We want our own adjustable single-channel hand pipette for 10 to 100 µL. Buyers are ordinary biology and hospital labs, where one person may do hundreds of transfers a day, so it has to sit on the hand without being squeezed. Keep the hand-hold under 30 × 45 mm, the whole thing under 280 mm long without a tip, and the mass under 120 g. It should be a mid-priced tool, 50,000 a year. We have a moulding shop and a small machine shop. Around us are the usual suppliers for castings, pressings, springs, rubber, ceramics, printed parts, plating and electronics.

Accuracy is the ISO 8655 figure: within 0.8 µL at any setting. The user must see the volume in figures, set it to a quarter of a microlitre or better, and be able to lock it. Delivering should take no more than 10 N of thumb. A further push must clear the last drop, with at least 20 µL beyond the set volume. It should need at least half as much force again, so nobody goes there by accident, but never over 25 N. People will lean on any button with 35 N and stab into the tip rack with 20 N.

It must take the tips labs already buy: socket 6.1 mm bore and 7 mm deep, a sealing band of 5.9 mm bore 2 mm above the inner shoulder, and an outer rim of 7.6 mm. They let go at 4 to 7 N. The user drops the used tip without touching it, with under 15 N. The lowest 70 mm above the tip's shoulder has to go down a 12 mm opening. It works at 4 to 40 °C and gets wiped with alcohol. The slim lower end must come off without tools and stand an autoclave at 121 °C.

## Design

**What the brief comes down to**

The hard figure is 0.8 µL, so piston area, stroke and both stroke ends come first. The thumb needs a light stroke, a clear step and a stiffer end. The structure must carry 35 N down on each button and 20 N up at the tip.

**1. Air between piston and liquid**

A piston running in the tip itself would avoid the air's stretch, but the required tips have no piston. So a built-in piston moves air, and we correct for the stretch.

**2. Piston Ø3.22, stroke 12.5 mm**

- A Ø2 piston needs 32 mm of thumb travel for 100 µL. A Ø5 piston needs only 5 mm, but then 0.8 µL is 0.04 mm of stroke.
- Ø3.22 has 8.14 mm² of area, so 0.8 µL is 0.10 mm.
- An M8 screw of 1.25 mm pitch gives 10.18 µL a turn, or 101.8 µL in ten turns. A 0.5 mm pitch would need 25 turns.
- The excess is deliberate. I estimate that the air's stretch takes 0.7 µL at 10 µL and 2.2 µL at 100 µL. With 0.5 µL added at the calibration plug, delivery is 10.0 and 100.1 µL.
- The plug shifts all settings alike and cannot correct the piston's area. An error of 0.005 mm on the diameter is 0.3 µL at full setting, so the piston is ground. It is polished 316 stainless.

**3. Both ends of the stroke on one cylinder**

The volume screw threads into a cylinder of glass-filled PBT. The plunger's hexagon stops under a brass plug in the screw: the upper end. The lower end is a bottom stop held up against the same cylinder's foot. Stops on the PP body would add its creep to the volume. The stroke spring pushes the screw upward, which takes up the thread's play.

Turning the plunger button turns the hexagon and so the screw. A stop ring on the screw's foot meets the cylinder half a turn past 100 µL, so overwinding does not pull on the body's catches.

**4. A thumb that can feel zero**

One spring cannot mark the first stop: 3 mm more travel adds only 0.5 N. So a second, preloaded spring waits under the bottom stop.

- Stroke spring: 0.6 wire, 7.2 mean diameter, 21 coils. At G = 81.5 GPa the rate is 0.168 N/mm: 31 mm of compression gives 5.2 N at the top, and 43.5 mm gives 7.3 N at the first stop.
- Blow-out spring: 0.782 N/mm × 12.5 mm = 9.8 N of preload.
- A ring magnet in the bottom stop draws a steel washer on the plunger with an estimated 1.7 N, which makes the stop easier to hold.
- With an estimated 1.5 N of seal drag, the thumb bears 7.3 + 1.5 − 1.7 = 7.1 N just before the stop and 7.3 + 1.5 + 9.8 = 18.6 N just past it.
- Blow-out is 3 mm × 8.14 mm² = 24 µL.

**5. Reading a quarter of a microlitre**

On a straight scale beside the screw, 0.25 µL would be 0.03 mm. Three Ø15 number wheels round the screw solve this. The units wheel is keyed to the screw and has 50 ticks, 0.94 mm apart and worth 0.2 µL each. Eight-tooth pinions carry to the next wheel and block it between carries. The wheels are acetal and the pinions PA6, with extra end play for swelling.

**6. A lock that squeezes all round**

A set screw from the side would push the volume screw across its thread clearance and disturb the setting. Instead, a winged M16 × 2 lock screw drives a 15° cone over a slit acetal collet. Sixty degrees moves it 0.33 mm and closes the collet by up to 0.09 mm a side. The wing snaps on in any of eight positions, so it ends up within 23° of straight across whatever the thread's start.

**7. A seal that can be cleaned**

The O-ring stands still between a Ø6.1 gland and a Ø3.7 PTFE seal: a 1.5 cord in 1.2 mm, squeezed 20%. The seal's 0.24 mm lip, not the O-ring, bears on the dry piston. Running the O-ring directly on the piston would make rubber friction part of every stroke. A polyethylene seal would be cheaper, but it melts near 130 °C, so it would soften in the autoclave at 121 °C and have to come out first. PTFE is usable to 260 °C.

The 80 mm piston is longer than the 73 mm free spring, so spring, retainer, seal and O-ring are loaded on it together. The spring is too weak to seat a dry O-ring, so the piston head can be pushed down onto the retainer, 0.5 mm beyond the working travel.

**8. A lower end for narrow tubes**

The shaft is PVDF, for the autoclave. Its seat is Ø5.94 at the tip's band, a squeeze of 0.04 mm. Its flange bears on the body's neck, so 20 N of tip mounting bypasses the fluted nut's thread.

The ejector runs behind the mechanism. A sleeve round everything would have to clear the display window and cover the nut. A 0.6 mm stainless arm follows the shaft closely and ends in a collar of 6.8 mm bore. It meets the tip's rim after 1.8 mm, and its 10 mm of travel leaves the tip 1.2 mm clear of the shaft. A spring latch hooks it to the pushrod, and a pinch releases it.

**9. A body that hangs on the finger**

The PP grip is up to 27 mm wide and 37 mm deep, with a hook projecting 25 mm over the index finger. Three catches, each biting 1 mm, hold the metering unit against 15 to 17 N of springs. That is 1.5 MPa on about 11 mm², but it never lets up, so the catches' creep has to be tested at 40 °C before release.

**How the pieces are made**

- Body, window, nut, buttons, cap, bottom stop, magnet holder, piston head, cylinder, lock pieces and retainer: injection moulding, which 50,000 a year pays for. It asks for draft, even walls and unscrewing cores for threads.
- Shaft: moulded in a one-piece cavity, so no parting line crosses the tip's seat.
- Wheels and pinions: precision moulding; digits are pad-printed.
- Volume screw, plug, plunger, pushrod, piston and seal: turned. The screw is also broached and milled, and the piston is ground.
- Arm, latch, pull piece and stop ring: pressed from sheet. The arm's collar is curled, and the latch is laser-welded on.
- Springs: coiled stainless wire.
- Bought: O-ring, magnet, 1.5 × 20 dowel and two E-clips.

**Order of assembly**

1. Stack axle, wheels and pinions on the cylinder; add lock sleeve and collet.
2. Screw in volume screw, plug and lock screw; press on the stop ring.
3. Insert the plunger with its pull piece from below, then the bottom stop with holder and magnet.
4. Drop the blow-out spring into the body and snap the unit in above it. Fit window and wing.
5. Insert the pushrod, with its lower clip on, from below; add ejector spring, upper clip and ejector button.
6. Load the piston group into the shaft, seat the seal and tighten the nut. Snap on the arm.
7. Calibrate by weighing water, then press on the plunger button and cap.

**Check against the brief**

- Within 0.8 µL: to be tested. The sums give errors near 0.1 µL, or 0.4 µL with a piston 0.005 mm oversize, but rest on the estimated air stretch.
- Figures and quarter-microlitre setting: met, 0.2 µL a tick.
- Lock: holding torque to be tested.
- Delivery under 10 N: about 8 N at its peak, to be tested.
- Blow-out air: met, 24 µL.
- Step and 25 N limit: 2.6 times, and 21.4 N at the bottom; to be tested.
- 35 N on buttons: the bottom stop meets the body on about 25 mm², 1.4 MPa, and the ejector button lands on a ledge. Abuse test to follow.
- 20 N at the tip: flange to neck, about 0.3 MPa; to be tested.
- Tip ejection: 3.7 N of spring plus at most 7 N of grip is 10.7 N; to be tested.
- 12 mm opening: met, 9.9 mm across at most, also with the arm down.
- Size: met, 250 mm long, grip at most 27 × 37 mm. Mass: about 100 g, to be weighed.
- Alcohol, and 4 to 40 °C: to be tested.
- Removal without tools: met. Autoclave: to be tested; release waits until the lower end has passed with nothing taken out of it. The PTFE seal has 260 − 121 = 139 °C in hand, but it creeps, so leakage and drag have to be tested with it.
- Labs' own tips: the seat is 5.94 mm in the 5.9 mm band and at most 6.05 mm in the 6.1 mm bore. Grip and leakage are to be tested at both ends of the shaft's moulding tolerance.
- Hundreds of transfers a day: not shown; wear of the seal's lip needs a life test.
- Resting on the hand unsqueezed: the hook is there for it; users have yet to try it.
- Mid price: not costed.

Weak spots I accept:

- Stainless wire has a modulus nearer 70 GPa, making all springs about 14% softer than in these sums. The return at the first stop then keeps about 2 N in hand at the magnet's estimated 2.4 N maximum.
- The handle stays out of the autoclave. So do the piston group, seal and O-ring until they have passed there together, with the PTFE seal and the acetal piston head in place; till then the shaft must be emptied first.
- After cleaning, the seal must be pressed home by hand.

design.py (build123d, millimetres) builds the pieces and their assembly, and ends with product, the parts list, where each made piece names the folder of its shop programs. Its other words: bodies: what moves as one, the first standing still; joins: how the copies of a body hold; joints: a tree, each at 0 in the pose drawn; after: joints that move first; holds_by: the pair that keeps a setting, or hand, or load; loose: taken away before the rest moves; stops: copies that meet at the end of a range; couples: gears, screws, belts and cables; followers: pushed along until they touch; springs: their two ends; order: each copy with the way it comes from, and how far; show: about six seconds of the product at work; stands: false if it is held, hung or bolted down; prop: only held or worked on; pushed: stays until it is moved on; yearly: how many are made in a year; spec: the ratings, loads, sizes and flows of such a product. Part 1 of 2:

FILE: design.py
"""Adjustable single-channel pipette, 10 to 100 µL.

Each piece is built upright: z points from the tip to the plunger button, y toward the finger hook.
Sizes that end in _Z are heights above the shaft's end, with the dial at 100 µL and locked.
"""
from math import acos, cos, pi, radians, sin, tan

from build123d import *


DRAFT = 0.01  # slope of long moulded walls
SHUT_OFF = 3  # degrees, where the halves of a mould shut on each other through an opening
GATE_FLAT = 0.5  # on a round rim, so that the gate's vestige clears the bore round it
PLAY = 0.15  # a side, between mouldings
ON_BASE = (Align.CENTER, Align.CENTER, Align.MIN)

# Press fits
CRUSH = 0.2  # a pin is this much wider than its hexagonal hole, whose flats yield and close into its groove
PIN_GROOVE = (3, 1, 0.25)  # from the pin's end, width, depth
PRESS = 0.25  # over the barb or ribs of one moulding in another
PULL_PRESS, RING_PRESS = 0.03, 0.05  # a reamed washer on a turned seat; the stop ring is loaded away from its shoulder

# Metering: ten turns sweep 101.8 µL and the plug is set to add 0.5; the air cushion's stretch takes 0.7 at 10 µL and 2.2 at 100
PISTON_D, PISTON_L, PISTON_Z = 3.22, 80, 56.5  # it fills the shaft's bore, and carries the seal beyond the free spring
PISTON_POINT = (1.4, 0.5)  # lead-in for the seal: length, depth
SCREW_D, SCREW_PITCH, TURNS = 8, 1.25, 10  # M8
STROKE = TURNS * SCREW_PITCH
BLOWOUT, OVERRUN = 3, 0.6  # the dial may overshoot by half a turn

# Body
BODY_Z, LEDGE_Z, TOP_Z = 119, 203.8, 218
KEY_SLOPE = 6  # of the ledge, and of the ejector button's rim, which stops on it
BODY_ROWS = [  # height, half width, front, back
    (119, 11.6, 11.6, 22.1), (133, 11.8, 11.9, 22.7), (147, 12, 12.2, 23.2), (161, 12.2, 12.4, 23.6),
    (175, 12.4, 12.5, 23.8), (187, 12.5, 12.6, 23.9), (196, 12.6, 12.7, 23.9), (202, 12.7, 12.8, 23.9),
    (206, 12.7, 13.1, 23.9), (209, 12.7, 14.2, 23.9), (211.2, 12.9, 16.1, 23.9), (212.8, 13.5, 18.8, 23.9),
    (214, 14.5, 22, 23.9), (215.8, 16.6, 26.8, 23.9)]
EGG = [(1, 0), (0.98, 0.25), (0.89, 0.5), (0.66, 0.75), (0.38, 0.92), (0, 1)]  # the grip's rear outline
SHIELD = [(1, 0), (0.7, 0.55), (0.4, 0.84), (0, 1)]  # outline of the ejector passage and button
HEAD_PLAN = [(11.6, -12.5), (12.8, -6), (13.3, 2), (13, 11), (11.8, 20), (9.6, 30), (6.4, 40)]
HOOK_Y, HOOK_Z = 22.5, 202.5  # centre of the hook's curve
HOOK_MIDDLE, HOOK_SIDE = (11.6, 15.5, 6), (12.6, 14.9, 30)  # inner and outer radius, end angle
CHEEK_Y, CHEEK_Z, CHEEK_R = 14.5, 188.3, (24.5, 26.7)  # the hook's edge runs on down the flanks: centre, radius in the middle and at the side
CHEEK_END = (12, -8.6, 202)  # where it runs out
BADGE_Y, BADGE_D, BADGE_DEPTH = 22, 11, 0.7
DISH_Y, DISH_R, DISH_Z = 6, 9.6, (207, 214)  # recess round the lock, which cores the hook's root
OVAL_Y, OVAL_Z, OVAL_W, OVAL_L = -2.2, 159.5, 15.6, 40
RECESS = 0.25
FLOOR_Z, ROOM_R, ROOM_CORNER = 121, 9.7, 3
NECK_Z, NECK_D, NECK_PITCH, NECK_BORE = 109, 18, 1, 14  # M18 x 1
SLOT_Z, SLOT_W = 168, 8
WEB_Z, WEB_T = 139.5, 3.5
PASSAGE_TOP, PASSAGE_FOOT = (9.6, 12.1, 22.2), (8.7, 11.3, 20.7)  # half width, flat side, nose
STEP = [(-30, LEDGE_Z - (30 - PASSAGE_TOP[1]) * tan(radians(KEY_SLOPE))), (-PASSAGE_TOP[1], LEDGE_Z),
        (-PASSAGE_TOP[1] + 20 * DRAFT, LEDGE_Z + 20), (-30, LEDGE_Z + 20)]
WINDOW_Z, WINDOW_L, WINDOW_W, WINDOW_Y, WINDOW_RIM = 172.5, 20.5, 7.6, 11, 1
BEAM_Z, BEAM_L, BEAM_T, BEAM_Y, BARB_L = 0.5, 16.5, 1.2, (-1.55, -3.2), 2

SHAFT_OUTSIDE = [(2.95, 0), (3.35, 37.5), (3.8, 39), (4.25, 87), (7.3, 88.7)]
SHAFT_BORE = [(2.2, 89.6), (1.76, 40), (1.1, 40), (1.45, 0)]  # close round the piston, then an air channel
FLANGE_D, FLANGE_Z = 16.8, 106.5
SEAL_Z, GLAND_D, CHAMBER_D = 92.5, 6.1, 11.2
GLAND_MOUTH, GLAND_LEAD_IN = 6.9, 1.1  # wider than the O-ring, 20 degrees
NUT_Z, NUT_H = 103, 15.5
NUT_OUTSIDE = [(8.3, 0), (9.2, 1.3), (10.2, 4), (10.95, 9.3), (11.25, NUT_H)]
FLUTES, FLUTE_R, FLUTE_ENDS = 8, 1.2, [(10.8, 3.2), (11.75, 11.6)]

# Disposable 250 µL tip for that seat
TIP_Z, TIP_SEAT, TIP_BORE, TIP_WALL = -44, 7, 6.1, 0.25  # the shaft enters a thin socket as far as its shoulder
TIP_RIM_D, TIP_RIM_H, TIP_LEAD_IN = 7.6, 1, (0.25, 0.6)  # the ejector's collar bears on the rim
TIP_BAND_Z, TIP_BAND_W, TIP_RAMP, TIP_SQUEEZE = 2, 0.3, 0.4, 0.04  # a narrow band seals and grips; squeeze on the diameter
TIP_INSIDE = [(2.2, 0), (1.4, -24), (0.25, TIP_Z)]
TIP_OUTSIDE = [(0.5, TIP_Z), (1.8, -24), (2.6, -1.5), (TIP_BORE / 2 + TIP_WALL, -0.3)]

# Piston group
ORING_BORE, ORING_CORD = 3.5, 1.5  # squeezed 20%, between two faces that stand still
SEAL_D, SEAL_L, SEAL_FLANGE_D, SEAL_T = 3.7, 2.8, 9, 1  # a thin lip, line to line on the piston, which only the O-ring presses on
SEAL_LAND, SEAL_MOUTH = 1.5, 3.7
RETAINER_D, RETAINER_T = CHAMBER_D - 2 * PLAY, 1.5
RETAINER_L = 17.5  # the head meets it just past the blow-out, so that a push on the head seats the seal
HEAD_Z, HEAD_D, HEAD_T, GUIDE_D, GUIDE_L = 137, 8.6, 1.5, 6.3, 10
LEAD_IN = 0.6  # on the head's rim and in the retainer's mouth

# Volume screw, plunger and stops
SCREW_Z, SCREW_L, SCREW_THREAD, COLLAR_D, COLLAR_T = 162, 50.5, 25, 8.9, 1
RING_D, RING_T, RING_BORE = 12, 2, 6  # ends the range on the cylinder, so that overwinding does not load the catch
SCREW_BORE, SOCKET_AF, SOCKET_L, SCREW_LEAD_IN, TAP_L = 4.8, 4.1, 10, 0.7, 8.5
KEYWAY_D, KEYWAY_R, KEYWAY_L = 3, 3.2, 28  # a round groove, whose edges are too obtuse to cut the nut
KEYWAY_X = KEYWAY_R + KEYWAY_D / 2
PLUG_Z, PLUG_D, PLUG_PITCH, PLUG_L, PLUG_BORE, PLUG_SLOT = 206, 6, 0.5, 6, 3, 1  # M6 x 0.5
ROD_D, HEX_AF, FLAT_X, FLAT_L, END_CHAMFER = PLUG_BORE - 0.05, 4, 0.9, 7.5, 0.3
PULL_Z, PULL_D, PULL_T, PULL_BORE = 159.5, 12, 1.5, 3
SEAT_D, SEAT_L = PULL_BORE + PULL_PRESS, 2
PLUNGER_Z, HEX_Z, PLUNGER_TOP = HEAD_Z + HEAD_T, PULL_Z + PULL_T, 237
CYLINDER_Z, CYLINDER_BORE, DECK_Z, DECK_T, BOSS_D, BOSS_Z = 138, 16.4, 172, 2, 12, SCREW_Z + RING_T + OVERRUN
POST_R, POST_W, PEG_X, PEG_D, PEG_L = 7.7, 11, 8.6, 1.4, 3
STOP_FLANGE_D, STOP_FLANGE_T, STOP_WEB = 19, 1.5, 1.2
STOP_Z, ZERO_Z = CYLINDER_Z - STOP_FLANGE_T, PULL_Z - STROKE
WELL_R, WELL_TOP = 8.6, STOP_Z - BLOWOUT  # the body's well for the blow-out spring; its shoulder ends the stroke
HOLDER_D, HOLDER_PITCH, HOLDER_L, HOLDER_FLOOR = 14, 0.75, 5.5, 1.5  # M14 x 0.75, whose crests the ribs pass
HOLDER_MOUTH = 11.2  # the piston's head rises into it
BRAKE_Z, BRAKE_BORE = ZERO_Z - 4, 12.2  # a plain bore, in which the holder's ribs keep its setting
MAGNET_D, MAGNET_BORE, MAGNET_T, MAGNET_GAP = 10, 4, 3, 2
MAGNET_Z = ZERO_Z - MAGNET_GAP - MAGNET_T

# Counter
MODULE, WHEEL_TEETH, PINION_TEETH, BACKLASH = 0.7, 20, 8, 0.12
WHEEL_R, WHEEL_ROOT, PINION_R, PINION_ROOT = 7.5, 6.1, 3.4, 2
END_PLAY, LEVEL_GAP = 0.05, 0.5  # wheels and pinions float against each other by less than the gap between teeth and drums
PINION_ROOM = 0.2  # more end play over the pinions, which swell in damp air
WHEEL_Z, WHEEL_H = DECK_Z + END_PLAY, 6
WHEEL_PITCH = WHEEL_H + END_PLAY
DRUM_FROM, NOTCH_FROM, DRUM_TO = 1.5, 3.1, 4.7
GATE_WELL_R, GATE_WELL_H = 5.3, 0.6  # a recess in the deck and in each wheel's top, in which the gate vestige of the wheel above runs
TICKS, TICK_W, TICK_L, POINTER_W, POINTER_H = 50, 0.3, 1.4, 2, 1.1
AXLE_Y, AXLE_D, AXLE_L, AXLE_Z = -MODULE * (WHEEL_TEETH + PINION_TEETH) / 2, 1.5, 20, 169.5
HUB_D, PINION_Z = 3.4, WHEEL_Z + END_PLAY + DRUM_FROM - LEVEL_GAP

# Lock
SLEEVE_Z, SLEEVE_TOP, SLEEVE_BORE, SLEEVE_LID = WHEEL_Z + 3 * WHEEL_PITCH, 215.6, 14, 1.6
CATCH_W, CATCH_T, CATCH_L, CATCH_Y, CATCH_ROOM = 6, 1.8, 11, 9.7, (9.6, 5.2)  # in front, under the window's upper edge
PAWL_X, PAWL_Y, PAWL_W, PAWL_T, PAWL_L = 7.3, -9.75, 2.6, 1.5, 11  # two behind, which the springs' load presses deeper in
PAWL_Z, PAWL_BARB, PAWL_FLAT = 207.5, 3, (9.05, 52)  # the sleeve's flats that they bend toward: distance, angle
BITE = 1  # of all three, beyond the body's bore
COLLET_Z, COLLET_D, COLLET_AF, COLLET_T, COLLET_GRIP = 192, 10.4, 11.8, 1.2, 0.04
COLLET_TOP = SCREW_Z + SCREW_L - COLLAR_T - STROKE
JAW_L, CONE_H, CONE_SLOPE = 2, 1.5, tan(radians(15))
COLLET_BORE = SCREW_D - COLLET_GRIP + 2 * (COLLET_TOP - JAW_L - COLLET_Z) * tan(radians(SHUT_OFF))  # at its foot
LOCK_D, LOCK_PITCH, LOCK_THREAD, LOCK_TURN = 16, 2, (204, 211), 60  # M16
LOCK_Z, LOCK_TOP, LOCK_NECK, LOCK_BORE = 197, 218.5, 11.1, 12
LOCK_NOSE, LOCK_MOUTH = SLEEVE_BORE - 0.4, COLLET_D + 2 * CONE_SLOPE * (COLLET_TOP - CONE_H - LOCK_Z)
SNAP_Z, SNAP_BARB = 217.2, 0.4  # the lock screw ends in fingers, whose barbs snap over a shoulder in the wing
SNAP_ROOM = 0.25  # between shoulder and barbs once the wing is seated
WING_HUB = 13.4  # it seats on the lock screw, inside the crests of the sleeve's thread
LOCK_KEYS, LOCK_KEY = 8, 1.6  # the wing goes on straight across once the lock is tight
WING_Z, WING_D, WING_H, WING_SLOPE = 216.5, 18.6, 4, 9
WING_R, WING_W, WING_FROM, WING_TIP = 14.5, 5, 1.8, 7.2
LUG_AT, LUG_ANGLE, LUG_H, TAKE_UP = -90, 50, 3.8, 60

# Plunger button
BUTTON_Z, NOTCHES = 229.3, 12
BUTTON_STEM = [(3.45, 0.4), (3.7, 3.7), (4.2, 7), (5.25, 10.2), (6.4, 12.6), (8.2, 14.5)]
BUTTON_RIM = [(9.4, 14.7), (10.1, 16.2), (9.3, 18.2), (7.2, 19.3)]
BUTTON_HOLLOW = [(5.8, 17.3), (5.4, 14.6), (3.3, 11), (2.6, 9.4), (0, 9.4)]
CAP_D, CAP_T = 13.3, 1.8
CAP_BARB = (0.4, 1)  # its crest

# Ejector
EJECTOR_Y, EJECT = -17.8, 10
KEY_Z, KEY_H, SKIRT_L, SKIRT_T = LEDGE_Z + EJECT, 3.2, 14.3, 1.1
KEY_RIM = (12.4, 12.3, 23.9)
PUSHROD_Z, PUSHROD_D, PUSHROD_L, PUSHROD_POINT = 112.5, 3, 99, 1.2
CLIP_D, CLIP_GROOVE, CLIP_T = 4.5, 1.9, 0.5  # DIN 6799
CLIP_ZS = (WEB_Z - CLIP_T, 204)
STRIPPER_Z, STRIPPER_TOP, STRIPPER_BORE = 8.8, 15.5, 6.8
TIP_GAP, TIP_GRIP = STRIPPER_Z - TIP_SEAT, 1.7  # its travel until it meets the tip, and from there until the band lets go
STRIPPER_SEAM = 0.2  # where its two curled ears meet
ARM_T, ARM_Z, ARM_TOP = 0.6, 19.5, CLIP_ZS[0] - 0.1
ARM_ROWS = [  # height, centre, inside radius
    (ARM_Z, 0, STRIPPER_BORE / 2), (37, 0, 4), (76, 0, 4.35), (78.5, -0.4, 4.3), (81, -1.5, 4.1),
    (98, -10.7, 2.8), (108, -15.7, 2.05), (111.5, -17.3, 1.7), (114, EJECTOR_Y, 1.6), (ARM_TOP, EJECTOR_Y, 1.6)]
LATCH_Y = EJECTOR_Y + 1.6
ARM_EDGE = [(1, STRIPPER_TOP), (-1.9, ARM_Z), (-2.7, 39), (-3, 76), (-3.3, 79), (-10.7, 98), (-15, 109.5),
            (LATCH_Y, 114), (LATCH_Y, ARM_TOP)]
LATCH_Z, LATCH_L, LATCH_W, LATCH_T = 116.3, 17, 4.4, 0.4  # 5 N on the tabs frees it; the leaf lies inside the body
LATCH_R = 4 * LATCH_T
HOOK_W, HOOK_ANGLE, HOOK_L = 2, 60, 0.5  # it presses 0.4 on the floor of the pushrod's groove
LATCH_GROOVE_Z, LATCH_GROOVE_D, LATCH_GROOVE_W = 114.2, 1.6, 1.7
TAB_W, TAB_ANGLE, TAB_L, TAB_R = 3.4, 45, 3, 0.7

# Springs: wire, outside diameter, active coils, free length, fitted length
STROKE_SPRING_Z, EJECTOR_SPRING_Z = SEAL_Z + SEAL_T + RETAINER_T, WEB_Z + WEB_T
STROKE_SPRING = (0.6, 7.8, 21, 73, HEAD_Z - STROKE_SPRING_Z)  # 5.2 N at the top, against a seal that drags 1.5
BLOWOUT_SPRING = (1, 16.5, 3.5, 28, STOP_Z - FLOOR_Z)
EJECTOR_SPRING = (0.5, 4.4, 40, 73, CLIP_ZS[1] - EJECTOR_SPRING_Z)


def room_r(z):
    """Radius of the body's bore."""
    return ROOM_R + DRAFT * (z - FLOOR_Z)


def room(r, z):
    """Section of the body's bore: round in front, cornered at the cross wall."""
    with BuildSketch(Plane.XY.offset(z)) as section:
        with BuildLine():
            ThreePointArc((r, 0), (0, r), (-r, 0))
            FilletPolyline((-r, 0), (-r, -r), (r, -r), (r, 0), radius=ROOM_CORNER + r - ROOM_R)
        make_face()
    return section.sketch.face()


def egg(z, half, front, back):
    """Section of the grip."""
    with BuildSketch(Plane.XY.offset(z)) as section:
        with BuildLine():
            side = [(half * sin(a * pi / 6), front * cos(a * pi / 6)) for a in range(3)] + [(half * u, -back * v) for u, v in EGG]
            Spline(side[::-1] + [(-x, y) for x, y in side[1:]], tangents=[(1, 0), (1, 0)], tangent_scalars=(1, 1))
        make_face()
    return section.sketch.face()


def shield(size, z, inset=0, corner=0.6):
    """Section of the ejector passage or button."""
    half, flat, nose = size[0] - 1.5 * inset, size[1] + inset, size[2] - inset
    side = [(half * u, -flat - (nose - flat) * v) for u, v in SHIELD]
    with BuildSketch(Plane.XY.offset(z)) as section:
        with BuildLine():
            Spline(side + [(-x, y) for x, y in side[-2::-1]])
            Line((-half, -flat), (half, -flat))
        make_face()
        fillet(section.vertices(), corner)
    return section.sketch.face()


def hook(x, inner, outer, end):
    """Side profile of the top plate and finger hook, with its rounded end."""
    def on(r, angle):
        return HOOK_Y + r * cos(radians(angle)), HOOK_Z + r * sin(radians(angle))
    rear = -PASSAGE_TOP[1] - 1
    with BuildSketch(Plane.YZ.offset(x)) as section:
        with BuildLine():
            Polyline(on(inner, 90), (rear, HOOK_Z + inner), (rear, HOOK_Z + outer), on(outer, 90))
            curve = ThreePointArc(on(outer, 90), on(outer, 60), on(outer, end))
            TangentArc(on(outer, end), on(inner, end), tangent=curve % 1)
            ThreePointArc(on(inner, end), on(inner, 60), on(inner, 90))
        make_face()
    return section.sketch.face()


def cheek(x, r):
    """Side profile of the raised flank under the top plate."""
    rear, top = -PASSAGE_TOP[1] - 2, HOOK_Z + HOOK_SIDE[1] - 1
    with BuildSketch(Plane.YZ.offset(x)) as section:
        with BuildLine():
            edge = CenterArc((CHEEK_Y, CHEEK_Z), r, 90, 65)
            Polyline(edge @ 1, (rear, (edge @ 1).Y), (rear, top), (HOOK_Y - 1, top), edge @ 0)
        make_face()
    return section.sketch.face()


def crush_hole(d, z, depth):
    """Hexagonal hole for a pin of diameter d, upward from z."""
    with BuildPart() as hole:
        with BuildSketch(Plane.XY.offset(z)):
            RegularPolygon((d - CRUSH) / 2, 6, major_radius=False, rotation=30)
        extrude(amount=depth)
    return hole.part


def pin_groove(d, end):
    """What is turned off a pin that ends at that height, for a crush hole to close into."""
    back, width, depth = PIN_GROOVE
    with BuildPart() as groove:
        with Locations((0, 0, end - back)):
            Cylinder(d, width, align=ON_BASE)
            Hole(d / 2 - depth)
    return groove.part


def pawl_holes(depth):
    """Through the cross wall, behind the ejector button."""
    with BuildPart() as holes:
        with Locations((0, PAWL_Y + 0.5, PAWL_Z)), GridLocations(2 * PAWL_X, 0, 2, 1):
            Box(PAWL_W + 0.4, depth, PAWL_BARB + 0.2, align=(Align.CENTER, Align.MAX, Align.MAX))
    return holes.part


def make_body():
    with BuildPart() as trim:
        with BuildSketch(Plane.XY.offset(LEDGE_Z - 10)):  # the head's flanks
            with BuildLine():
                Spline(HEAD_PLAN)
                Polyline(HEAD_PLAN[-1], (20, HEAD_PLAN[-1][1]), (20, HEAD_PLAN[0][1]), HEAD_PLAN[0])
            make_face()
            mirror(about=Plane.YZ)
        extrude(amount=30)
        with BuildSketch(Plane.YZ):  # step for the ejector button
            Polygon(*STEP, align=None)
        extrude(amount=20, both=True)
    with BuildPart() as head:
        loft([hook(-14, *HOOK_SIDE), hook(0, *HOOK_MIDDLE), hook(14, *HOOK_SIDE)])
        add(trim.part, mode=Mode.SUBTRACT)
        fillet(head.faces().filter_by(GeomType.EXTRUSION).edges().filter_by_position(Axis.Y, 0, 2 * HOOK_Y), 0.7)
    with BuildPart() as cheeks:
        loft([cheek(-14, CHEEK_R[1]), cheek(0, CHEEK_R[0]), cheek(14, CHEEK_R[1])])
        for side in (1, -1):
            split(bisect_by=Plane((side * CHEEK_END[0], *CHEEK_END[1:]), z_dir=(side, -0.3, -0.1)), keep=Keep.BOTTOM)
    with BuildPart() as ovals:  # blank name panels
        with BuildSketch(Plane.YZ), Locations((OVAL_Y, OVAL_Z)):
            Ellipse(OVAL_W / 2, OVAL_L / 2)
        extrude(amount=15, both=True)
        loft([egg(z, half - RECESS, front - RECESS, back) for z, half, front, back in BODY_ROWS[1:6]], mode=Mode.SUBTRACT)
    with BuildPart() as body:
        loft([egg(*row) for row in BODY_ROWS])
        fillet(body.edges().sort_by(Axis.Z)[0], 0.4)
        add(cheeks.part)
        add(trim.part, mode=Mode.SUBTRACT)
        add(head.part)
        add(ovals.part, mode=Mode.SUBTRACT)
        with Locations(Location((0, BADGE_Y, TOP_Z - BADGE_DEPTH), (-4, 0, 0))):  # label recess
            Cylinder(BADGE_D / 2, 2, align=ON_BASE, mode=Mode.SUBTRACT)
        with Locations((0, 0, NECK_Z)):
            Cylinder(NECK_D / 2, BODY_Z - NECK_Z, align=ON_BASE)
            Cone(NECK_BORE / 2, NECK_BORE / 2 - 0.15, FLOOR_Z - NECK_Z, align=ON_BASE, mode=Mode.SUBTRACT)
        loft([room(WELL_R, FLOOR_Z), room(WELL_R + 0.25, WELL_TOP)], mode=Mode.SUBTRACT)
        loft([room(room_r(z), z) for z in (WELL_TOP, DECK_Z, WINDOW_Z + WINDOW_L + 0.5, TOP_Z + 1)], ruled=True, mode=Mode.SUBTRACT)
        with Locations((0, DISH_Y, DISH_Z[0])):
            Cone(ROOM_R - DISH_Y, DISH_R, DISH_Z[1] - DISH_Z[0], align=ON_BASE, mode=Mode.SUBTRACT)
        with Locations((0, DISH_Y, DISH_Z[1])):
            Cone(DISH_R, DISH_R + 0.1, 5, align=ON_BASE, mode=Mode.SUBTRACT)
        loft([shield(PASSAGE_TOP, EJECTOR_SPRING_Z, 0.8), shield(PASSAGE_TOP, LEDGE_Z)], mode=Mode.SUBTRACT)
        loft([shield(PASSAGE_FOOT, BODY_Z), shield(PASSAGE_FOOT, WEB_Z, 0.22)], mode=Mode.SUBTRACT)
        with Locations((0, EJECTOR_Y, WEB_Z)):
            Cone(PUSHROD_D / 2 + 0.1, PUSHROD_D / 2 + 0.14, WEB_T, align=ON_BASE, mode=Mode.SUBTRACT)
        with BuildSketch(Plane.XY.offset(SLOT_Z)), Locations((0, -ROOM_R - 1)):  # way for the carry pinions
            Rectangle(SLOT_W, 5)
        extrude(amount=TOP_Z + 1 - SLOT_Z, taper=-0.6, mode=Mode.SUBTRACT)
        with Locations((0, WINDOW_Y, WINDOW_Z)):  # window and its rebate
            Box(WINDOW_W, 5, WINDOW_L, align=ON_BASE, mode=Mode.SUBTRACT)
        with BuildSketch(Plane.XZ.offset(-WINDOW_Y)), Locations((0, WINDOW_Z + (WINDOW_L - WINDOW_RIM) / 2)):
            RectangleRounded(WINDOW_W + 2 * WINDOW_RIM, WINDOW_L + WINDOW_RIM, WINDOW_RIM - 0.1)
        extrude(amount=-5, mode=Mode.SUBTRACT)
        add(pawl_holes(4), mode=Mode.SUBTRACT)
    return body.part


def make_window():
    leg, (near, far) = WINDOW_W / 2 - 0.1, BEAM_Y
    with BuildPart() as window:
        with BuildSketch(Plane.XZ), Locations((0, (WINDOW_L - WINDOW_RIM) / 2)):
            RectangleRounded(WINDOW_W + 2 * WINDOW_RIM - 0.2, WINDOW_L + WINDOW_RIM - 0.2, WINDOW_RIM - 0.2)
            with Locations((WINDOW_W / 2 + WINDOW_RIM, 0)):  # notch to pry it out
                Rectangle(1.4, 3, mode=Mode.SUBTRACT)
        extrude(amount=-2)
        with Locations((0, -WINDOW_Y, SLEEVE_Z - WINDOW_Z)):  # room for the front catch
            Cylinder(room_r(SLEEVE_Z) + BITE + 0.2, WINDOW_L, align=ON_BASE, mode=Mode.SUBTRACT)
        with Locations((0, 1.6 - 18, WINDOW_L / 2)):  # crowned like the grip
            Cylinder(18, 2 * WINDOW_L, mode=Mode.INTERSECT)
        with Locations((0, far, BEAM_Z + BEAM_L / 2)), GridLocations(2 * leg - BEAM_T, 0, 2, 1):  # two spring beams on posts
            Box(BEAM_T, -far, 2.4, align=(Align.CENTER, Align.MIN, Align.CENTER))
            Box(BEAM_T, near - far, BEAM_L, align=(Align.CENTER, Align.MIN, Align.CENTER))
        for z in (BEAM_Z, BEAM_Z + BEAM_L - BARB_L):
            with BuildSketch(Plane.XY.offset(z)):
                Polygon((leg, far), (leg + 0.6, near - 0.5), (leg + 0.6, near - 0.25), (leg, near), align=None)
                mirror(about=Plane.YZ)
            extrude(amount=BARB_L)
    return window.part


def make_shaft():
    spigot, pocket = NECK_BORE / 2 - 0.1, SHAFT_BORE[0][1]
    with BuildPart() as shaft:
        with BuildSketch(Plane.XZ) as profile:
            Polygon(*SHAFT_OUTSIDE, (7.6, FLANGE_Z), (FLANGE_D / 2 - 0.05, FLANGE_Z), (FLANGE_D / 2, NECK_Z), (spigot, NECK_Z),
                    (spigot - 0.05, NECK_Z + 2), (CHAMBER_D / 2 + 0.32, NECK_Z + 2), (CHAMBER_D / 2, SEAL_Z), (GLAND_MOUTH / 2, SEAL_Z),
                    (GLAND_D / 2, SEAL_Z - GLAND_LEAD_IN), (GLAND_D / 2, pocket), *SHAFT_BORE, align=None)
            fillet(profile.vertices().group_by(Axis.Y)[0].sort_by(Axis.X)[-1], 0.6)
            fillet(profile.vertices().sort_by_distance(SHAFT_OUTSIDE[3])[0], 1.5)
        revolve(axis=Axis.Z)
        split(bisect_by=Plane.YZ.offset(FLANGE_D / 2 - GATE_FLAT), keep=Keep.BOTTOM)
    return shaft.part


def make_tip():
    (end, _), (wide, length) = SHAFT_OUTSIDE[:2]
    bore, rim, under, (mouth, lead_in) = TIP_BORE / 2, TIP_RIM_D / 2, TIP_SEAT - TIP_RIM_H, TIP_LEAD_IN
    high, low = TIP_BAND_Z + TIP_BAND_W / 2, TIP_BAND_Z - TIP_BAND_W / 2
    band = [(end + (wide - end) * z / length - TIP_SQUEEZE / 2, z) for z in (high, low)]
    with BuildPart() as tip:
        with BuildSketch(Plane.XZ):
            Polygon(*TIP_INSIDE, *TIP_OUTSIDE, (bore + TIP_WALL, under), (rim, under), (rim, TIP_SEAT), (bore + mouth, TIP_SEAT),
                    (bore, TIP_SEAT - lead_in), (bore, high + TIP_RAMP), *band, (bore, low - TIP_RAMP), (bore, 0), align=None)
        revolve(axis=Axis.Z)
    return tip.part


def make_coupling_nut():
    shoulder, thread, bore = FLANGE_Z - NUT_Z, NECK_Z - NUT_Z, FLANGE_D / 2 + 0.1
    low, high = (Vector(r, 0, z) for r, z in FLUTE_ENDS)
    with BuildPart(mode=Mode.PRIVATE) as flute:
        with BuildSketch(Plane.XZ):
            SlotArc(Edge.make_line(FLUTE_ENDS[0], FLUTE_ENDS[1]), 2 * FLUTE_R)
            split(bisect_by=Plane(FLUTE_ENDS[0], z_dir=(high.Z - low.Z, low.X - high.X, 0)))
        revolve(axis=Axis(low, high - low))
    with BuildPart() as nut:
        with BuildSketch(Plane.XZ):
            with BuildLine():
                Spline(NUT_OUTSIDE)
                Polyline(NUT_OUTSIDE[-1], (NECK_D / 2, NUT_H), (NECK_D / 2, thread - 0.5), (bore, thread - 0.5), (bore, shoulder),
                         (7.75, shoulder), (7.7, 0), NUT_OUTSIDE[0])
            make_face()
        revolve(axis=Axis.Z)
        with PolarLocations(0, FLUTES):
            add(flute.part, mode=Mode.SUBTRACT)
    return nut.part


def make_seal():
    """The boss under the flange pushes the O-ring past the gland's lead-in."""
    bore, boss, rim = PISTON_D / 2, GLAND_D / 2 - 0.1, SEAL_FLANGE_D / 2
    with BuildPart() as seal:
        with BuildSketch(Plane.XZ):
            Polygon((bore, -SEAL_L), (SEAL_D / 2, -SEAL_L), (SEAL_D / 2, -GLAND_LEAD_IN), (boss, -GLAND_LEAD_IN), (boss, 0), (rim, 0),
                    (rim, SEAL_T), (SEAL_MOUTH / 2, SEAL_T), (bore, SEAL_LAND - SEAL_L), align=None)
        revolve(axis=Axis.Z)
    return seal.part


def make_o_ring():
    with BuildPart() as ring:
        Torus((ORING_BORE + ORING_CORD) / 2, ORING_CORD / 2)
    return ring.part


def make_seal_retainer():
    bore, rim, top = PISTON_D / 2 + 0.1, RETAINER_D / 2, RETAINER_L
    with BuildPart() as retainer:
        with BuildSketch(Plane.XZ):
            Polygon((bore + DRAFT * top, 0), (rim, 0), (rim, RETAINER_T), (GUIDE_D / 2, RETAINER_T), (GUIDE_D / 2 - 0.2, top),
                    (bore + LEAD_IN, top), (bore, top - 2 * LEAD_IN), align=None)
        revolve(axis=Axis.Z)
        split(bisect_by=Plane.YZ.offset(rim - GATE_FLAT), keep=Keep.BOTTOM)
    return retainer.part


def make_piston():
    with BuildPart() as piston:
        Cylinder(PISTON_D / 2, PISTON_L, align=ON_BASE)
        chamfer(piston.edges().sort_by(Axis.Z)[-1], END_CHAMFER)
        chamfer(piston.edges().sort_by(Axis.Z)[0], *PISTON_POINT[::-1], reference=piston.faces().sort_by(Axis.Z)[0])
        add(pin_groove(PISTON_D, PISTON_L), mode=Mode.SUBTRACT)
    return piston.part


def make_piston_head():
    with BuildPart() as head:
        with BuildSketch(Plane.XZ):
            Polygon((0, -GUIDE_L), (GUIDE_D / 2 - 0.2, -GUIDE_L), (GUIDE_D / 2, 0), (HEAD_D / 2, 0), (HEAD_D / 2, HEAD_T - LEAD_IN),
                    (HEAD_D / 2 - LEAD_IN, HEAD_T), (0, HEAD_T), align=None)
        revolve(axis=Axis.Z)
        add(crush_hole(PISTON_D, -GUIDE_L, PISTON_Z + PISTON_L - HEAD_Z + GUIDE_L), mode=Mode.SUBTRACT)
    return head.part


def make_spring(wire, outer, coils, free, fitted):
    with BuildPart() as spring:
        Cylinder(outer / 2, fitted, align=ON_BASE)
        Hole(outer / 2 - wire)
    return spring.part


def make_volume_screw():
    with BuildPart() as screw:
        with Locations((0, 0, RING_T)):
            Cylinder(SCREW_D / 2, SCREW_L - RING_T, align=ON_BASE)
        chamfer(screw.edges().sort_by(Axis.Z)[0], SCREW_LEAD_IN)
        Cylinder((RING_BORE + RING_PRESS) / 2, RING_T, align=ON_BASE)
        chamfer(screw.edges().sort_by(Axis.Z)[0], END_CHAMFER / 2)
        with Locations((0, 0, SCREW_L - COLLAR_T)):
            Cylinder(COLLAR_D / 2, COLLAR_T, align=ON_BASE)
        with Locations((0, 0, SCREW_L)):
            CounterBoreHole(SCREW_BORE / 2, (PLUG_D - PLUG_PITCH) / 2, TAP_L + 1, SCREW_L - SOCKET_L)
            Hole(PLUG_D / 2, TAP_L)
        with BuildSketch():
            RegularPolygon(SOCKET_AF / 2, 6, major_radius=False)
        extrude(amount=SOCKET_L, mode=Mode.SUBTRACT)
        with BuildSketch(Plane.XZ), Locations((KEYWAY_X, 0)):
            SlotCenterToCenter(2 * KEYWAY_L, KEYWAY_D, rotation=90)
            split(bisect_by=Plane.YZ.offset(KEYWAY_X), keep=Keep.BOTTOM)
        revolve(axis=Axis((KEYWAY_X, 0, 0), (0, 0, 1)), mode=Mode.SUBTRACT)
    return screw.part


def make_stop_plug():
    with BuildPart() as plug:
        Cylinder(PLUG_D / 2, PLUG_L, align=ON_BASE)
        chamfer(plug.edges().filter_by(GeomType.CIRCLE), END_CHAMFER)
        Hole(PLUG_BORE / 2)
        with Locations((0, 0, PLUG_L)):  # for the calibration key
            Box(PLUG_SLOT, PLUG_D, 2 * PLUG_SLOT, mode=Mode.SUBTRACT)
    return plug.part


def make_plunger():
    length = PLUNGER_TOP - PLUNGER_Z
    with BuildPart() as plunger:
        Cylinder(ROD_D / 2, length, align=ON_BASE)
        chamfer(plunger.edges().filter_by(GeomType.CIRCLE), END_CHAMFER)
        with Locations((0, 0, HEX_Z - SEAT_L - PLUNGER_Z)):  # seat of the pull piece
            Cylinder(SEAT_D / 2, SEAT_L, align=ON_BASE)
        with BuildSketch(Plane.XY.offset(HEX_Z - PLUNGER_Z)):
            RegularPolygon(HEX_AF / 2, 6, major_radius=False)
        extrude(amount=PLUG_Z - HEX_Z)
        with Locations((FLAT_X + 1, 0, length)):  # the button's flat
            Box(2, ROD_D, 2 * FLAT_L, mode=Mode.SUBTRACT)
        add(pin_groove(ROD_D, length), mode=Mode.SUBTRACT)
    return plunger.part


def make_washer(d, bore, thickness):
    with BuildPart() as washer:
        Cylinder(d / 2, thickness, align=ON_BASE)
        Hole(bore / 2)
    return washer.part


def make_bottom_stop():
    r, h, brake = CYLINDER_BORE / 2 - 0.2, ZERO_Z - STOP_Z, BRAKE_Z - STOP_Z
    with BuildPart() as stop:
        with BuildSketch(Plane.XZ):
            Polygon((HOLDER_D / 2, 0), (STOP_FLANGE_D / 2, 0), (STOP_FLANGE_D / 2, STOP_FLANGE_T), (r, STOP_FLANGE_T), (r - DRAFT * h, h),
                    (2.5, h), (2.5, h - STOP_WEB), (BRAKE_BORE / 2, h - STOP_WEB), (BRAKE_BORE / 2, brake), (HOLDER_D / 2, brake), align=None)
        revolve(axis=Axis.Z)
    return stop.part


def make_magnet_holder():
    with BuildPart() as holder:
        with Locations((0, 0, -HOLDER_L)):
            Cylinder(HOLDER_D / 2, HOLDER_L, align=ON_BASE)
            Cone(HOLDER_MOUTH / 2, HOLDER_MOUTH / 2 - 0.1, HOLDER_L - HOLDER_FLOOR, align=ON_BASE, mode=Mode.SUBTRACT)
        Cylinder(BRAKE_BORE / 2 - 0.07, MAGNET_T, align=ON_BASE)
        with PolarLocations((BRAKE_BORE + PRESS) / 2 - 0.8, 3):  # ribs
            Cylinder(0.8, MAGNET_T, align=ON_BASE)
        Cylinder(MAGNET_D / 2 + 0.1, MAGNET_T, align=ON_BASE, mode=Mode.SUBTRACT)
        with BuildSketch():  # for a key, which sets the magnet's gap
            RegularPolygon(2.5, 6, major_radius=False)
        extrude(amount=-HOLDER_FLOOR, mode=Mode.SUBTRACT)
    return holder.part


def make_magnet():
    with BuildPart() as magnet:
        Cylinder(MAGNET_D / 2, MAGNET_T, align=ON_BASE)
        Hole(MAGNET_BORE / 2)
        fillet(magnet.edges().filter_by(GeomType.CIRCLE), 0.2)
    return magnet.part


def make_cylinder():
    deck, top, boss = DECK_Z - CYLINDER_Z, SLEEVE_Z - CYLINDER_Z, BOSS_Z - CYLINDER_Z
    outside, ceiling, lug = room_r(DECK_Z) - PLAY, deck - DECK_T, SLOT_Z + PLAY - CYLINDER_Z
    with BuildPart() as cylinder:
        with BuildSketch(Plane.XZ):  # two posts beside the counter
            Polygon((POST_R, deck), (outside, deck), (outside - 0.2, top), (POST_R + 0.2, top), align=None)
        revolve(axis=Axis.Z)
        with BuildSketch(Plane.XY.offset(deck)):
            Rectangle(3 * outside, POST_W)
        extrude(amount=top - deck, taper=2, mode=Mode.INTERSECT)
        with BuildSketch(Plane.XZ):
            Polygon((CYLINDER_BORE / 2, 0), (room_r(CYLINDER_Z) - PLAY, 0), (outside, deck), (SCREW_D / 2, deck), (SCREW_D / 2, boss), (BOSS_D / 2 - 0.1, boss),
                    (BOSS_D / 2, ceiling), (CYLINDER_BORE / 2 - DRAFT * ceiling, ceiling), align=None)
        revolve(axis=Axis.Z)
        with Locations((0, 0, deck - GATE_WELL_H)):
            Cylinder(GATE_WELL_R, GATE_WELL_H, align=ON_BASE, mode=Mode.SUBTRACT)
        with Locations((PEG_X, 0, top), (-PEG_X, 0, top)):
            Cylinder(PEG_D / 2, PEG_L, align=ON_BASE)
        with BuildSketch(Plane.XY.offset(deck)), Locations((0, AXLE_Y - 0.5)):  # lug that keys it in the body
            RectangleRounded(SLOT_W - PLAY, 3.6, 0.5)
        extrude(amount=lug - deck, taper=0.6)
        with Locations((0, AXLE_Y, deck)):
            Cylinder(HUB_D / 2, PINION_Z - DECK_Z - END_PLAY, align=ON_BASE)
        with Locations((0, AXLE_Y, AXLE_Z - CYLINDER_Z)):
            Cylinder(AXLE_D / 2 + 0.02, 5, align=ON_BASE, mode=Mode.SUBTRACT)
        with BuildSketch(Plane.XZ.offset(-POST_R)), Locations((0, deck)):  # pointer for the ticks
            Trapezoid(POINTER_W, POINTER_H, 52, align=(Align.CENTER, Align.MIN))
        extrude(amount=-1.2)
    return cylinder.part


def tooth(teeth, root, tip):
    """An involute tooth along +x, radial below the base circle."""
    pitch = MODULE * teeth / 2
    base = pitch * cos(radians(20))

    def flank(r):
        roll = [tan(a) - a for a in (radians(20), acos(min(base / r, 1)))]
        angle = (pi * MODULE / 2 - BACKLASH) / (2 * pitch) + roll[0] - roll[1]
        return r * cos(angle), r * sin(angle)
    with BuildSketch() as section:
        with BuildLine():
            ThreePointArc(flank(base), flank((base + tip) / 2), flank(tip))
            Polyline(flank(base), flank(root - 0.3), (root - 0.5, 0))
            mirror(about=Plane.XZ)
            ThreePointArc(flank(tip), (tip, 0), (flank(tip)[0], -flank(tip)[1]))
        make_face()
    return section.sketch.face()


def make_wheel(units):
    """The units wheel has a key and ticks; the others have a gear."""
    step, cog = 360 / WHEEL_TEETH, tooth(WHEEL_TEETH, WHEEL_ROOT, WHEEL_R - 0.05)
    carry = -90 + step  # the carry begins as the reading falls below 0
    with BuildPart() as wheel:
        with BuildSketch(Plane.XY.offset(0 if units else DRUM_FROM)):
            Circle(WHEEL_R)
        extrude(amount=DRUM_TO - (0 if units else DRUM_FROM))
        with BuildSketch(Plane.XY.offset(NOTCH_FROM)):  # notch for the pinion's long tooth
            Polygon((0, 0), *[Vector(WHEEL_R + 1, 0).rotate(Axis.Z, carry + a) for a in (-step / 2, step / 2)], align=None)
        extrude(amount=DRUM_TO - NOTCH_FROM, mode=Mode.SUBTRACT)
        Cylinder(WHEEL_ROOT, WHEEL_H, align=ON_BASE)
        with BuildSketch(Plane.XY.offset(NOTCH_FROM)), PolarLocations(0, 2, carry - step / 2, 2 * step):
            add(cog)
        extrude(amount=WHEEL_H - NOTCH_FROM)
        with BuildSketch():
            if units:
                with PolarLocations(WHEEL_R, TICKS, 90):
                    Rectangle(TICK_W, TICK_W)
            else:
                with PolarLocations(0, WHEEL_TEETH, carry + step / 2):
                    add(cog)
        extrude(amount=TICK_L if units else DRUM_FROM, mode=Mode.SUBTRACT if units else Mode.ADD)
        Cone(SCREW_D / 2 + 0.04, SCREW_D / 2 + 0.1, WHEEL_H, align=ON_BASE, mode=Mode.SUBTRACT)
        if units:
            with Locations((KEYWAY_X, 0)):
                Cylinder(KEYWAY_D / 2 - 0.08, 3, align=ON_BASE)
        with Locations((0, 0, WHEEL_H - GATE_WELL_H)):
            Cylinder(GATE_WELL_R, GATE_WELL_H, align=ON_BASE, mode=Mode.SUBTRACT)
    return wheel.part


def make_carry_pinion():
    """Four long teeth ride on the drum and block it between carries."""
    cog = tooth(PINION_TEETH, PINION_ROOT, PINION_R)
    long, short = (z + LEVEL_GAP + WHEEL_Z - PINION_Z for z in (NOTCH_FROM, DRUM_TO))
    with BuildPart() as pinion:
        Cylinder(HUB_D / 2, long, align=ON_BASE)
        for start, angle in ((long, 45), (short, 0)):
            with BuildSketch(Plane.XY.offset(start)):
                Circle(PINION_ROOT)
                with PolarLocations(0, PINION_TEETH // 2, angle):
                    add(cog)
            extrude(amount=WHEEL_H - start)
        Hole(AXLE_D / 2 + 0.04)
    return pinion.part


def make_axle():
    with BuildPart() as pin:
        Cylinder(AXLE_D / 2, AXLE_L, align=ON_BASE)
        chamfer(pin.edges().filter_by(GeomType.CIRCLE), 0.15)
    return pin.part


def catch_room():
    """The opening in the lock sleeve, round its front catch."""
    with BuildPart() as opening:
        with BuildSketch(), Locations((0, CATCH_ROOM[1])):
            Rectangle(CATCH_ROOM[0], ROOM_R, align=(Align.CENTER, Align.MIN))
        extrude(amount=CATCH_L, taper=SHUT_OFF)
    return opening.part

def make_lock_sleeve():
    h, floor, thread = SLEEVE_TOP - SLEEVE_Z, COLLET_Z - SLEEVE_Z, LOCK_THREAD[0] - 1 - SLEEVE_Z
    low, high, ledge = room_r(SLEEVE_Z) - 2 * PLAY, room_r(SLEEVE_TOP) - PLAY, WINDOW_Z + WINDOW_L - SLEEVE_Z
    post, tip, (flat, angle) = PINION_Z + 2 * WHEEL_PITCH + PINION_ROOM - SLEEVE_Z, PAWL_Z - SLEEVE_Z, PAWL_FLAT
    front, rear = room_r(WINDOW_Z + WINDOW_L) + BITE, room_r(PAWL_Z) + BITE
    with BuildPart() as catches:
        with BuildSketch(Plane.YZ):
            Polygon((CATCH_Y - CATCH_T, CATCH_L), (CATCH_Y - CATCH_T + 0.15, 0), (CATCH_Y - 0.1, 0), (front, ledge - 0.5),
                    (front, ledge), (CATCH_Y, ledge), (CATCH_Y + 0.05, CATCH_L), align=None)
        extrude(amount=CATCH_W / 2, both=True)
        with BuildSketch(Plane.YZ.offset(PAWL_X), Plane.YZ.offset(-PAWL_X)):
            Polygon((PAWL_Y, 0), (-4, 0), (-4, tip - PAWL_L), (PAWL_Y + PAWL_T, tip - PAWL_L), (PAWL_Y + PAWL_T, tip),
                    (-rear, tip), (-rear, tip - 0.5), (PAWL_Y, tip - PAWL_BARB), align=None)
        extrude(amount=PAWL_W / 2, both=True)
        loft([room(room_r(SLEEVE_Z + z) + BITE - 0.01, z) for z in (0, h)], mode=Mode.INTERSECT)  # the barbs follow the bore
        with BuildSketch(Plane.XZ), Locations((0, tip)):  # draft on their sides
            Trapezoid(CATCH_W, tip, 89.4, rotation=180, align=(Align.CENTER, Align.MIN))
            with GridLocations(2 * PAWL_X, 0, 2, 1):
                Trapezoid(PAWL_W, tip, 89.4, rotation=180, align=(Align.CENTER, Align.MIN))
        extrude(amount=15, both=True, mode=Mode.INTERSECT)
    with BuildPart() as sleeve:
        Cone(low, high - 0.05, h, align=ON_BASE)
        with BuildSketch(), PolarLocations(flat, 2, -angle, 2 * angle - 180, endpoint=True):
            Rectangle(3, 12, align=(Align.MIN, Align.CENTER))
        extrude(amount=tip + 1, taper=0.6, mode=Mode.SUBTRACT)
        with BuildSketch(Plane.XY.offset(h)):  # lid, with a tongue in the cross wall's slot
            add(room(high, 0))
            with Locations((0, DISH_Y)):
                Circle(DISH_R - PLAY)
            with Locations((0, -high)):
                Rectangle(SLOT_W + 0.7, 2.6)
        extrude(amount=-SLEEVE_LID, taper=1)
        with Locations((0, AXLE_Y, post)):  # post for the axle
            Cone(HUB_D / 2 - 0.05, HUB_D / 2 + 0.3, h - SLEEVE_LID - post, align=ON_BASE)
            Cylinder(AXLE_D / 2 + 0.02, AXLE_Z + AXLE_L + 0.5 - SLEEVE_Z - post, align=ON_BASE, mode=Mode.SUBTRACT)
        with BuildSketch(Plane.XZ):
            Polygon((0, 0), (SCREW_D / 2 + 0.2, 0), (SCREW_D / 2 + 0.2, floor + COLLET_T), (SLEEVE_BORE / 2, floor + COLLET_T),
                    (SLEEVE_BORE / 2 + 0.1, thread), (LOCK_D / 2, thread), (LOCK_D / 2, h), (0, h), align=None)
        revolve(axis=Axis.Z, mode=Mode.SUBTRACT)
        with BuildSketch(Plane.XY.offset(floor)):
            RegularPolygon(COLLET_AF / 2 + 0.05, 6, major_radius=False)
        extrude(amount=COLLET_T, mode=Mode.SUBTRACT)
        add(catch_room(), mode=Mode.SUBTRACT)
        add(catches.part)
        with Locations((PEG_X, 0), (-PEG_X, 0)):
            Cylinder((PEG_D + PLAY) / 2, PEG_L + 0.3, align=ON_BASE, mode=Mode.SUBTRACT)
        with BuildSketch(Plane.XZ.rotated((0, 0, LUG_AT - TAKE_UP))), Locations((0, h)):  # track of the wing's lug, with room for wear
            Rectangle(WING_D / 2 + 0.1, LUG_H, align=(Align.MIN, Align.MAX))
        revolve(axis=Axis.Z, revolution_arc=TAKE_UP + LUG_ANGLE + LOCK_TURN, mode=Mode.SUBTRACT)
    return sleeve.part


def make_collet():
    h, bore, grip = COLLET_TOP - COLLET_Z, COLLET_BORE / 2, (SCREW_D - COLLET_GRIP) / 2
    with BuildPart() as collet:
        with BuildSketch(Plane.XZ):
            Polygon((bore, 0), (COLLET_D / 2 + 0.1, 0), (COLLET_D / 2, h - CONE_H), (COLLET_D / 2 - CONE_H * CONE_SLOPE, h), (grip, h), (grip, h - JAW_L), align=None)
        revolve(axis=Axis.Z)
        with BuildSketch(Plane.XY.offset(COLLET_T)), PolarLocations(COLLET_D / 2 - 0.5, 4):
            Rectangle(3, 1)
        extrude(amount=h, taper=-1, mode=Mode.SUBTRACT)
        with BuildSketch():
            RegularPolygon(COLLET_AF / 2, 6, major_radius=False)
            Circle(COLLET_D / 2, mode=Mode.SUBTRACT)
        extrude(amount=COLLET_T)
    return collet.part


def make_lock_screw():
    start, end, snap, top = (z - LOCK_Z for z in (*LOCK_THREAD, SNAP_Z + SNAP_ROOM, LOCK_TOP))
    mouth, bore, nose, neck = LOCK_MOUTH / 2, COLLAR_D / 2 + 0.3, LOCK_NOSE / 2, LOCK_NECK / 2
    with BuildPart() as screw:
        with BuildSketch(Plane.XZ):
            Polygon((mouth, 0), (nose - 0.1, 0), (nose, start), (LOCK_D / 2, start), (LOCK_D / 2, end), (neck, end),
                    (neck, snap), (neck + SNAP_BARB, snap), (neck + SNAP_BARB, snap + 0.3), (neck - 0.05, top), (bore - 0.06, top),
                    (bore - 0.13, end), (bore, (mouth - bore) / CONE_SLOPE), align=None)
        revolve(axis=Axis.Z)
        with BuildSketch(Plane.XY.offset(top)), PolarLocations(neck, LOCK_KEYS):  # slits, which take the wing's keys
            Rectangle(3, LOCK_KEY)
        extrude(amount=end - top, taper=0.6, mode=Mode.SUBTRACT)
    return screw.part


def make_lock_wing():
    seat, snap = LOCK_THREAD[1] - WING_Z, SNAP_Z - WING_Z
    with BuildPart() as wing:
        with BuildSketch(Plane.XY.offset(WING_FROM)) as plan:
            Circle(WING_D / 2)
            Rectangle(2 * WING_R - 2, WING_W - 2.4)
            fillet(plan.vertices().filter_by_position(Axis.X, 2 - WING_R, WING_R - 2).filter_by_position(Axis.Y, -WING_W, WING_W), 5)
        extrude(amount=WING_H, taper=1)
        Cylinder(WING_D / 2, WING_FROM, align=ON_BASE)
        split(bisect_by=Plane.XY.offset(WING_H).rotated((-WING_SLOPE, 0, 0)), keep=Keep.BOTTOM)
        with BuildSketch(Plane.XY.offset(WING_FROM)), Locations((WING_R, 0)):  # the wings rise to their ends
            Rectangle(8, WING_W, align=(Align.MAX, Align.CENTER))
        with BuildSketch(Plane.XY.offset(WING_TIP)), Locations((WING_R - 0.3, 0)):
            Rectangle(2, 1.2, align=(Align.MAX, Align.CENTER))
        mirror(loft(), about=Plane.YZ)
        with Locations((0, 0, seat)):
            Cone(WING_HUB / 2, WING_HUB / 2 + 0.06, -seat, align=ON_BASE)
        with Locations((0, 0, snap)):
            Cone(LOCK_BORE / 2, LOCK_BORE / 2 + 0.1, WING_TIP, align=ON_BASE, mode=Mode.SUBTRACT)
        with BuildSketch(Plane.XY.offset(seat)):  # socket and keys
            Circle(LOCK_NECK / 2 + 0.11)
            with PolarLocations(LOCK_NECK / 2, LOCK_KEYS):
                Rectangle(1.4, LOCK_KEY - 0.3, mode=Mode.SUBTRACT)
        extrude(amount=snap - seat, taper=0.6, mode=Mode.SUBTRACT)
        with BuildSketch(Plane.XZ.rotated((0, 0, LUG_AT))), Locations((LOCK_D / 2 + 0.1, 0)):  # stop lug
            Rectangle((WING_D - LOCK_D) / 2 - 0.2, LUG_H, align=(Align.MIN, Align.MAX))
        revolve(axis=Axis.Z, revolution_arc=LUG_ANGLE)
    return wing.part


def make_plunger_button():
    seat, top, depth = BUTTON_HOLLOW[0][1], BUTTON_RIM[-1][1], PLUNGER_TOP - BUTTON_Z
    with BuildPart() as button:
        with BuildSketch(Plane.XZ):
            with BuildLine():
                Polyline((0, 0), (3.1, 0), BUTTON_STEM[0])
                Spline(BUTTON_STEM)
                Line(BUTTON_STEM[-1], BUTTON_RIM[0])
                Spline(BUTTON_RIM)
                Polyline(BUTTON_RIM[-1], (CAP_D / 2, top), (CAP_D / 2, seat), *BUTTON_HOLLOW, (0, 0))
            make_face()
        revolve(axis=Axis.Z)
        with Locations((0, 0, BUTTON_STEM[-1][1])), PolarLocations(BUTTON_RIM[1][0] + 0.6, NOTCHES, 180 / NOTCHES):
            Cylinder(1, 5, align=ON_BASE, mode=Mode.SUBTRACT)
        add(crush_hole(ROD_D, 0, depth), mode=Mode.SUBTRACT)
        with Locations((FLAT_X + 0.5, 0, depth - FLAT_L + 0.5)):
            Box(1, ROD_D, FLAT_L - 0.5, align=ON_BASE)
    return button.part


def make_button_cap():
    with BuildPart() as cap:
        with BuildSketch(Plane.XZ):
            with BuildLine():
                Polyline((0, CAP_T + 0.8), (0, 0), (CAP_D / 2 - 0.1, 0), *[((CAP_D + PRESS) / 2, z) for z in CAP_BARB],
                         (CAP_D / 2, CAP_BARB[1]), (CAP_D / 2, CAP_T))
                TangentArc((0, CAP_T + 0.8), (CAP_D / 2, CAP_T), tangent=(1, 0))
            make_face()
        revolve(axis=Axis.Z)
    return cap.part


def make_ejector_button():
    under = Plane((0, -PASSAGE_TOP[1], 0)).rotated((KEY_SLOPE, 0, 0))
    top = under.offset(KEY_H)
    boss, rod = CLIP_ZS[1] + CLIP_T + 0.05 - KEY_Z, PUSHROD_Z + PUSHROD_L - KEY_Z
    with BuildPart() as hollow:
        loft([shield(PASSAGE_TOP, -SKIRT_L, 0.45 + SKIRT_T), shield(PASSAGE_TOP, KEY_H, 0.75 + SKIRT_T)])
        split(bisect_by=top.offset(-2), keep=Keep.BOTTOM)
        with BuildSketch(Plane.XY.offset(boss)), Locations((0, EJECTOR_Y - 1.5)):  # boss, tied to the nose
            SlotOverall(8, 5, rotation=90)
        extrude(amount=15, taper=-1, mode=Mode.SUBTRACT)
    with BuildPart() as button:
        extrude(shield(KEY_RIM, -KEY_H, corner=1), 3 * KEY_H, (0, 0, 1))
        split(bisect_by=top, keep=Keep.BOTTOM)
        split(bisect_by=under)
        fillet(button.faces().filter_by(under).edges(), 0.8)
        loft([shield(PASSAGE_TOP, -SKIRT_L, 0.45), shield(PASSAGE_TOP, 1, 0.25)])
        add(hollow.part, mode=Mode.SUBTRACT)
        with Locations((0, EJECTOR_Y, boss)):
            add(crush_hole(PUSHROD_D, 0, rod - boss), mode=Mode.SUBTRACT)
            Cone(1.3, 1.1, KEY_H - 2.5 - boss, align=ON_BASE, mode=Mode.SUBTRACT)
    return button.part


PUSHROD_GROOVES = [  # start, width, diameter
    (LATCH_GROOVE_Z - PUSHROD_Z, LATCH_GROOVE_W, LATCH_GROOVE_D), *[(z - PUSHROD_Z, CLIP_T + 0.05, CLIP_GROOVE) for z in CLIP_ZS]]


def make_pushrod():
    with BuildPart() as rod:
        Cylinder(PUSHROD_D / 2, PUSHROD_L, align=ON_BASE)
        chamfer(rod.edges().sort_by(Axis.Z)[0], PUSHROD_POINT)
        chamfer(rod.edges().sort_by(Axis.Z)[-1], END_CHAMFER)
        with BuildSketch(Plane.XZ):
            for start, width, d in PUSHROD_GROOVES:
                with Locations((d / 2, start)):
                    Rectangle(1, width, align=Align.MIN)
        revolve(axis=Axis.Z, mode=Mode.SUBTRACT)
        add(pin_groove(PUSHROD_D, PUSHROD_L), mode=Mode.SUBTRACT)
    return rod.part


def make_clip():
    with BuildPart() as clip:
        with BuildSketch():
            Circle(CLIP_D / 2)
            Circle(CLIP_GROOVE / 2, mode=Mode.SUBTRACT)
            Polygon((0, -0.75), (CLIP_D, -0.9), (CLIP_D, 0.9), (0, 0.75), align=None, mode=Mode.SUBTRACT)
        extrude(amount=CLIP_T)
    return clip.part


def trough(rows, wall):
    """The arm's channel, filled and open toward +y: its inside, or with a wall its outside."""
    sections = []
    for z, y, r in rows:
        with BuildSketch(Plane.XY.offset(z)) as section:
            with BuildLine():
                ThreePointArc((-r - wall, y), (0, y - r - wall), (r + wall, y))
                Polyline((r + wall, y), (r + wall, 8), (-r - wall, 8), (-r - wall, y))
            make_face()
        sections.append(section.sketch.face())
    return Solid.make_loft([s.outer_wire() for s in sections], ruled=True)


def make_ejector_arm():
    with BuildPart() as arm:
        with Locations((0, 0, STRIPPER_Z)):  # the collar that strips the tip
            Cylinder(STRIPPER_BORE / 2 + ARM_T, ARM_Z - STRIPPER_Z, align=ON_BASE)
            Cylinder(STRIPPER_BORE / 2, ARM_Z - STRIPPER_Z, align=ON_BASE, mode=Mode.SUBTRACT)
        chamfer(arm.edges().group_by(Axis.Z)[0].sort_by(SortBy.RADIUS)[-1], ARM_T / 3)
        Box(STRIPPER_SEAM, STRIPPER_BORE, ARM_Z, align=(Align.CENTER, Align.MIN, Align.MIN), mode=Mode.SUBTRACT)
        add(trough(ARM_ROWS, ARM_T) - trough(ARM_ROWS, 0))
        with BuildSketch(Plane.YZ):
            Polygon((-25, 0), (STRIPPER_BORE, 0), (STRIPPER_BORE, STRIPPER_TOP), *ARM_EDGE, (-25, ARM_TOP), align=None)
        extrude(amount=6, both=True, mode=Mode.INTERSECT)
    return arm.part
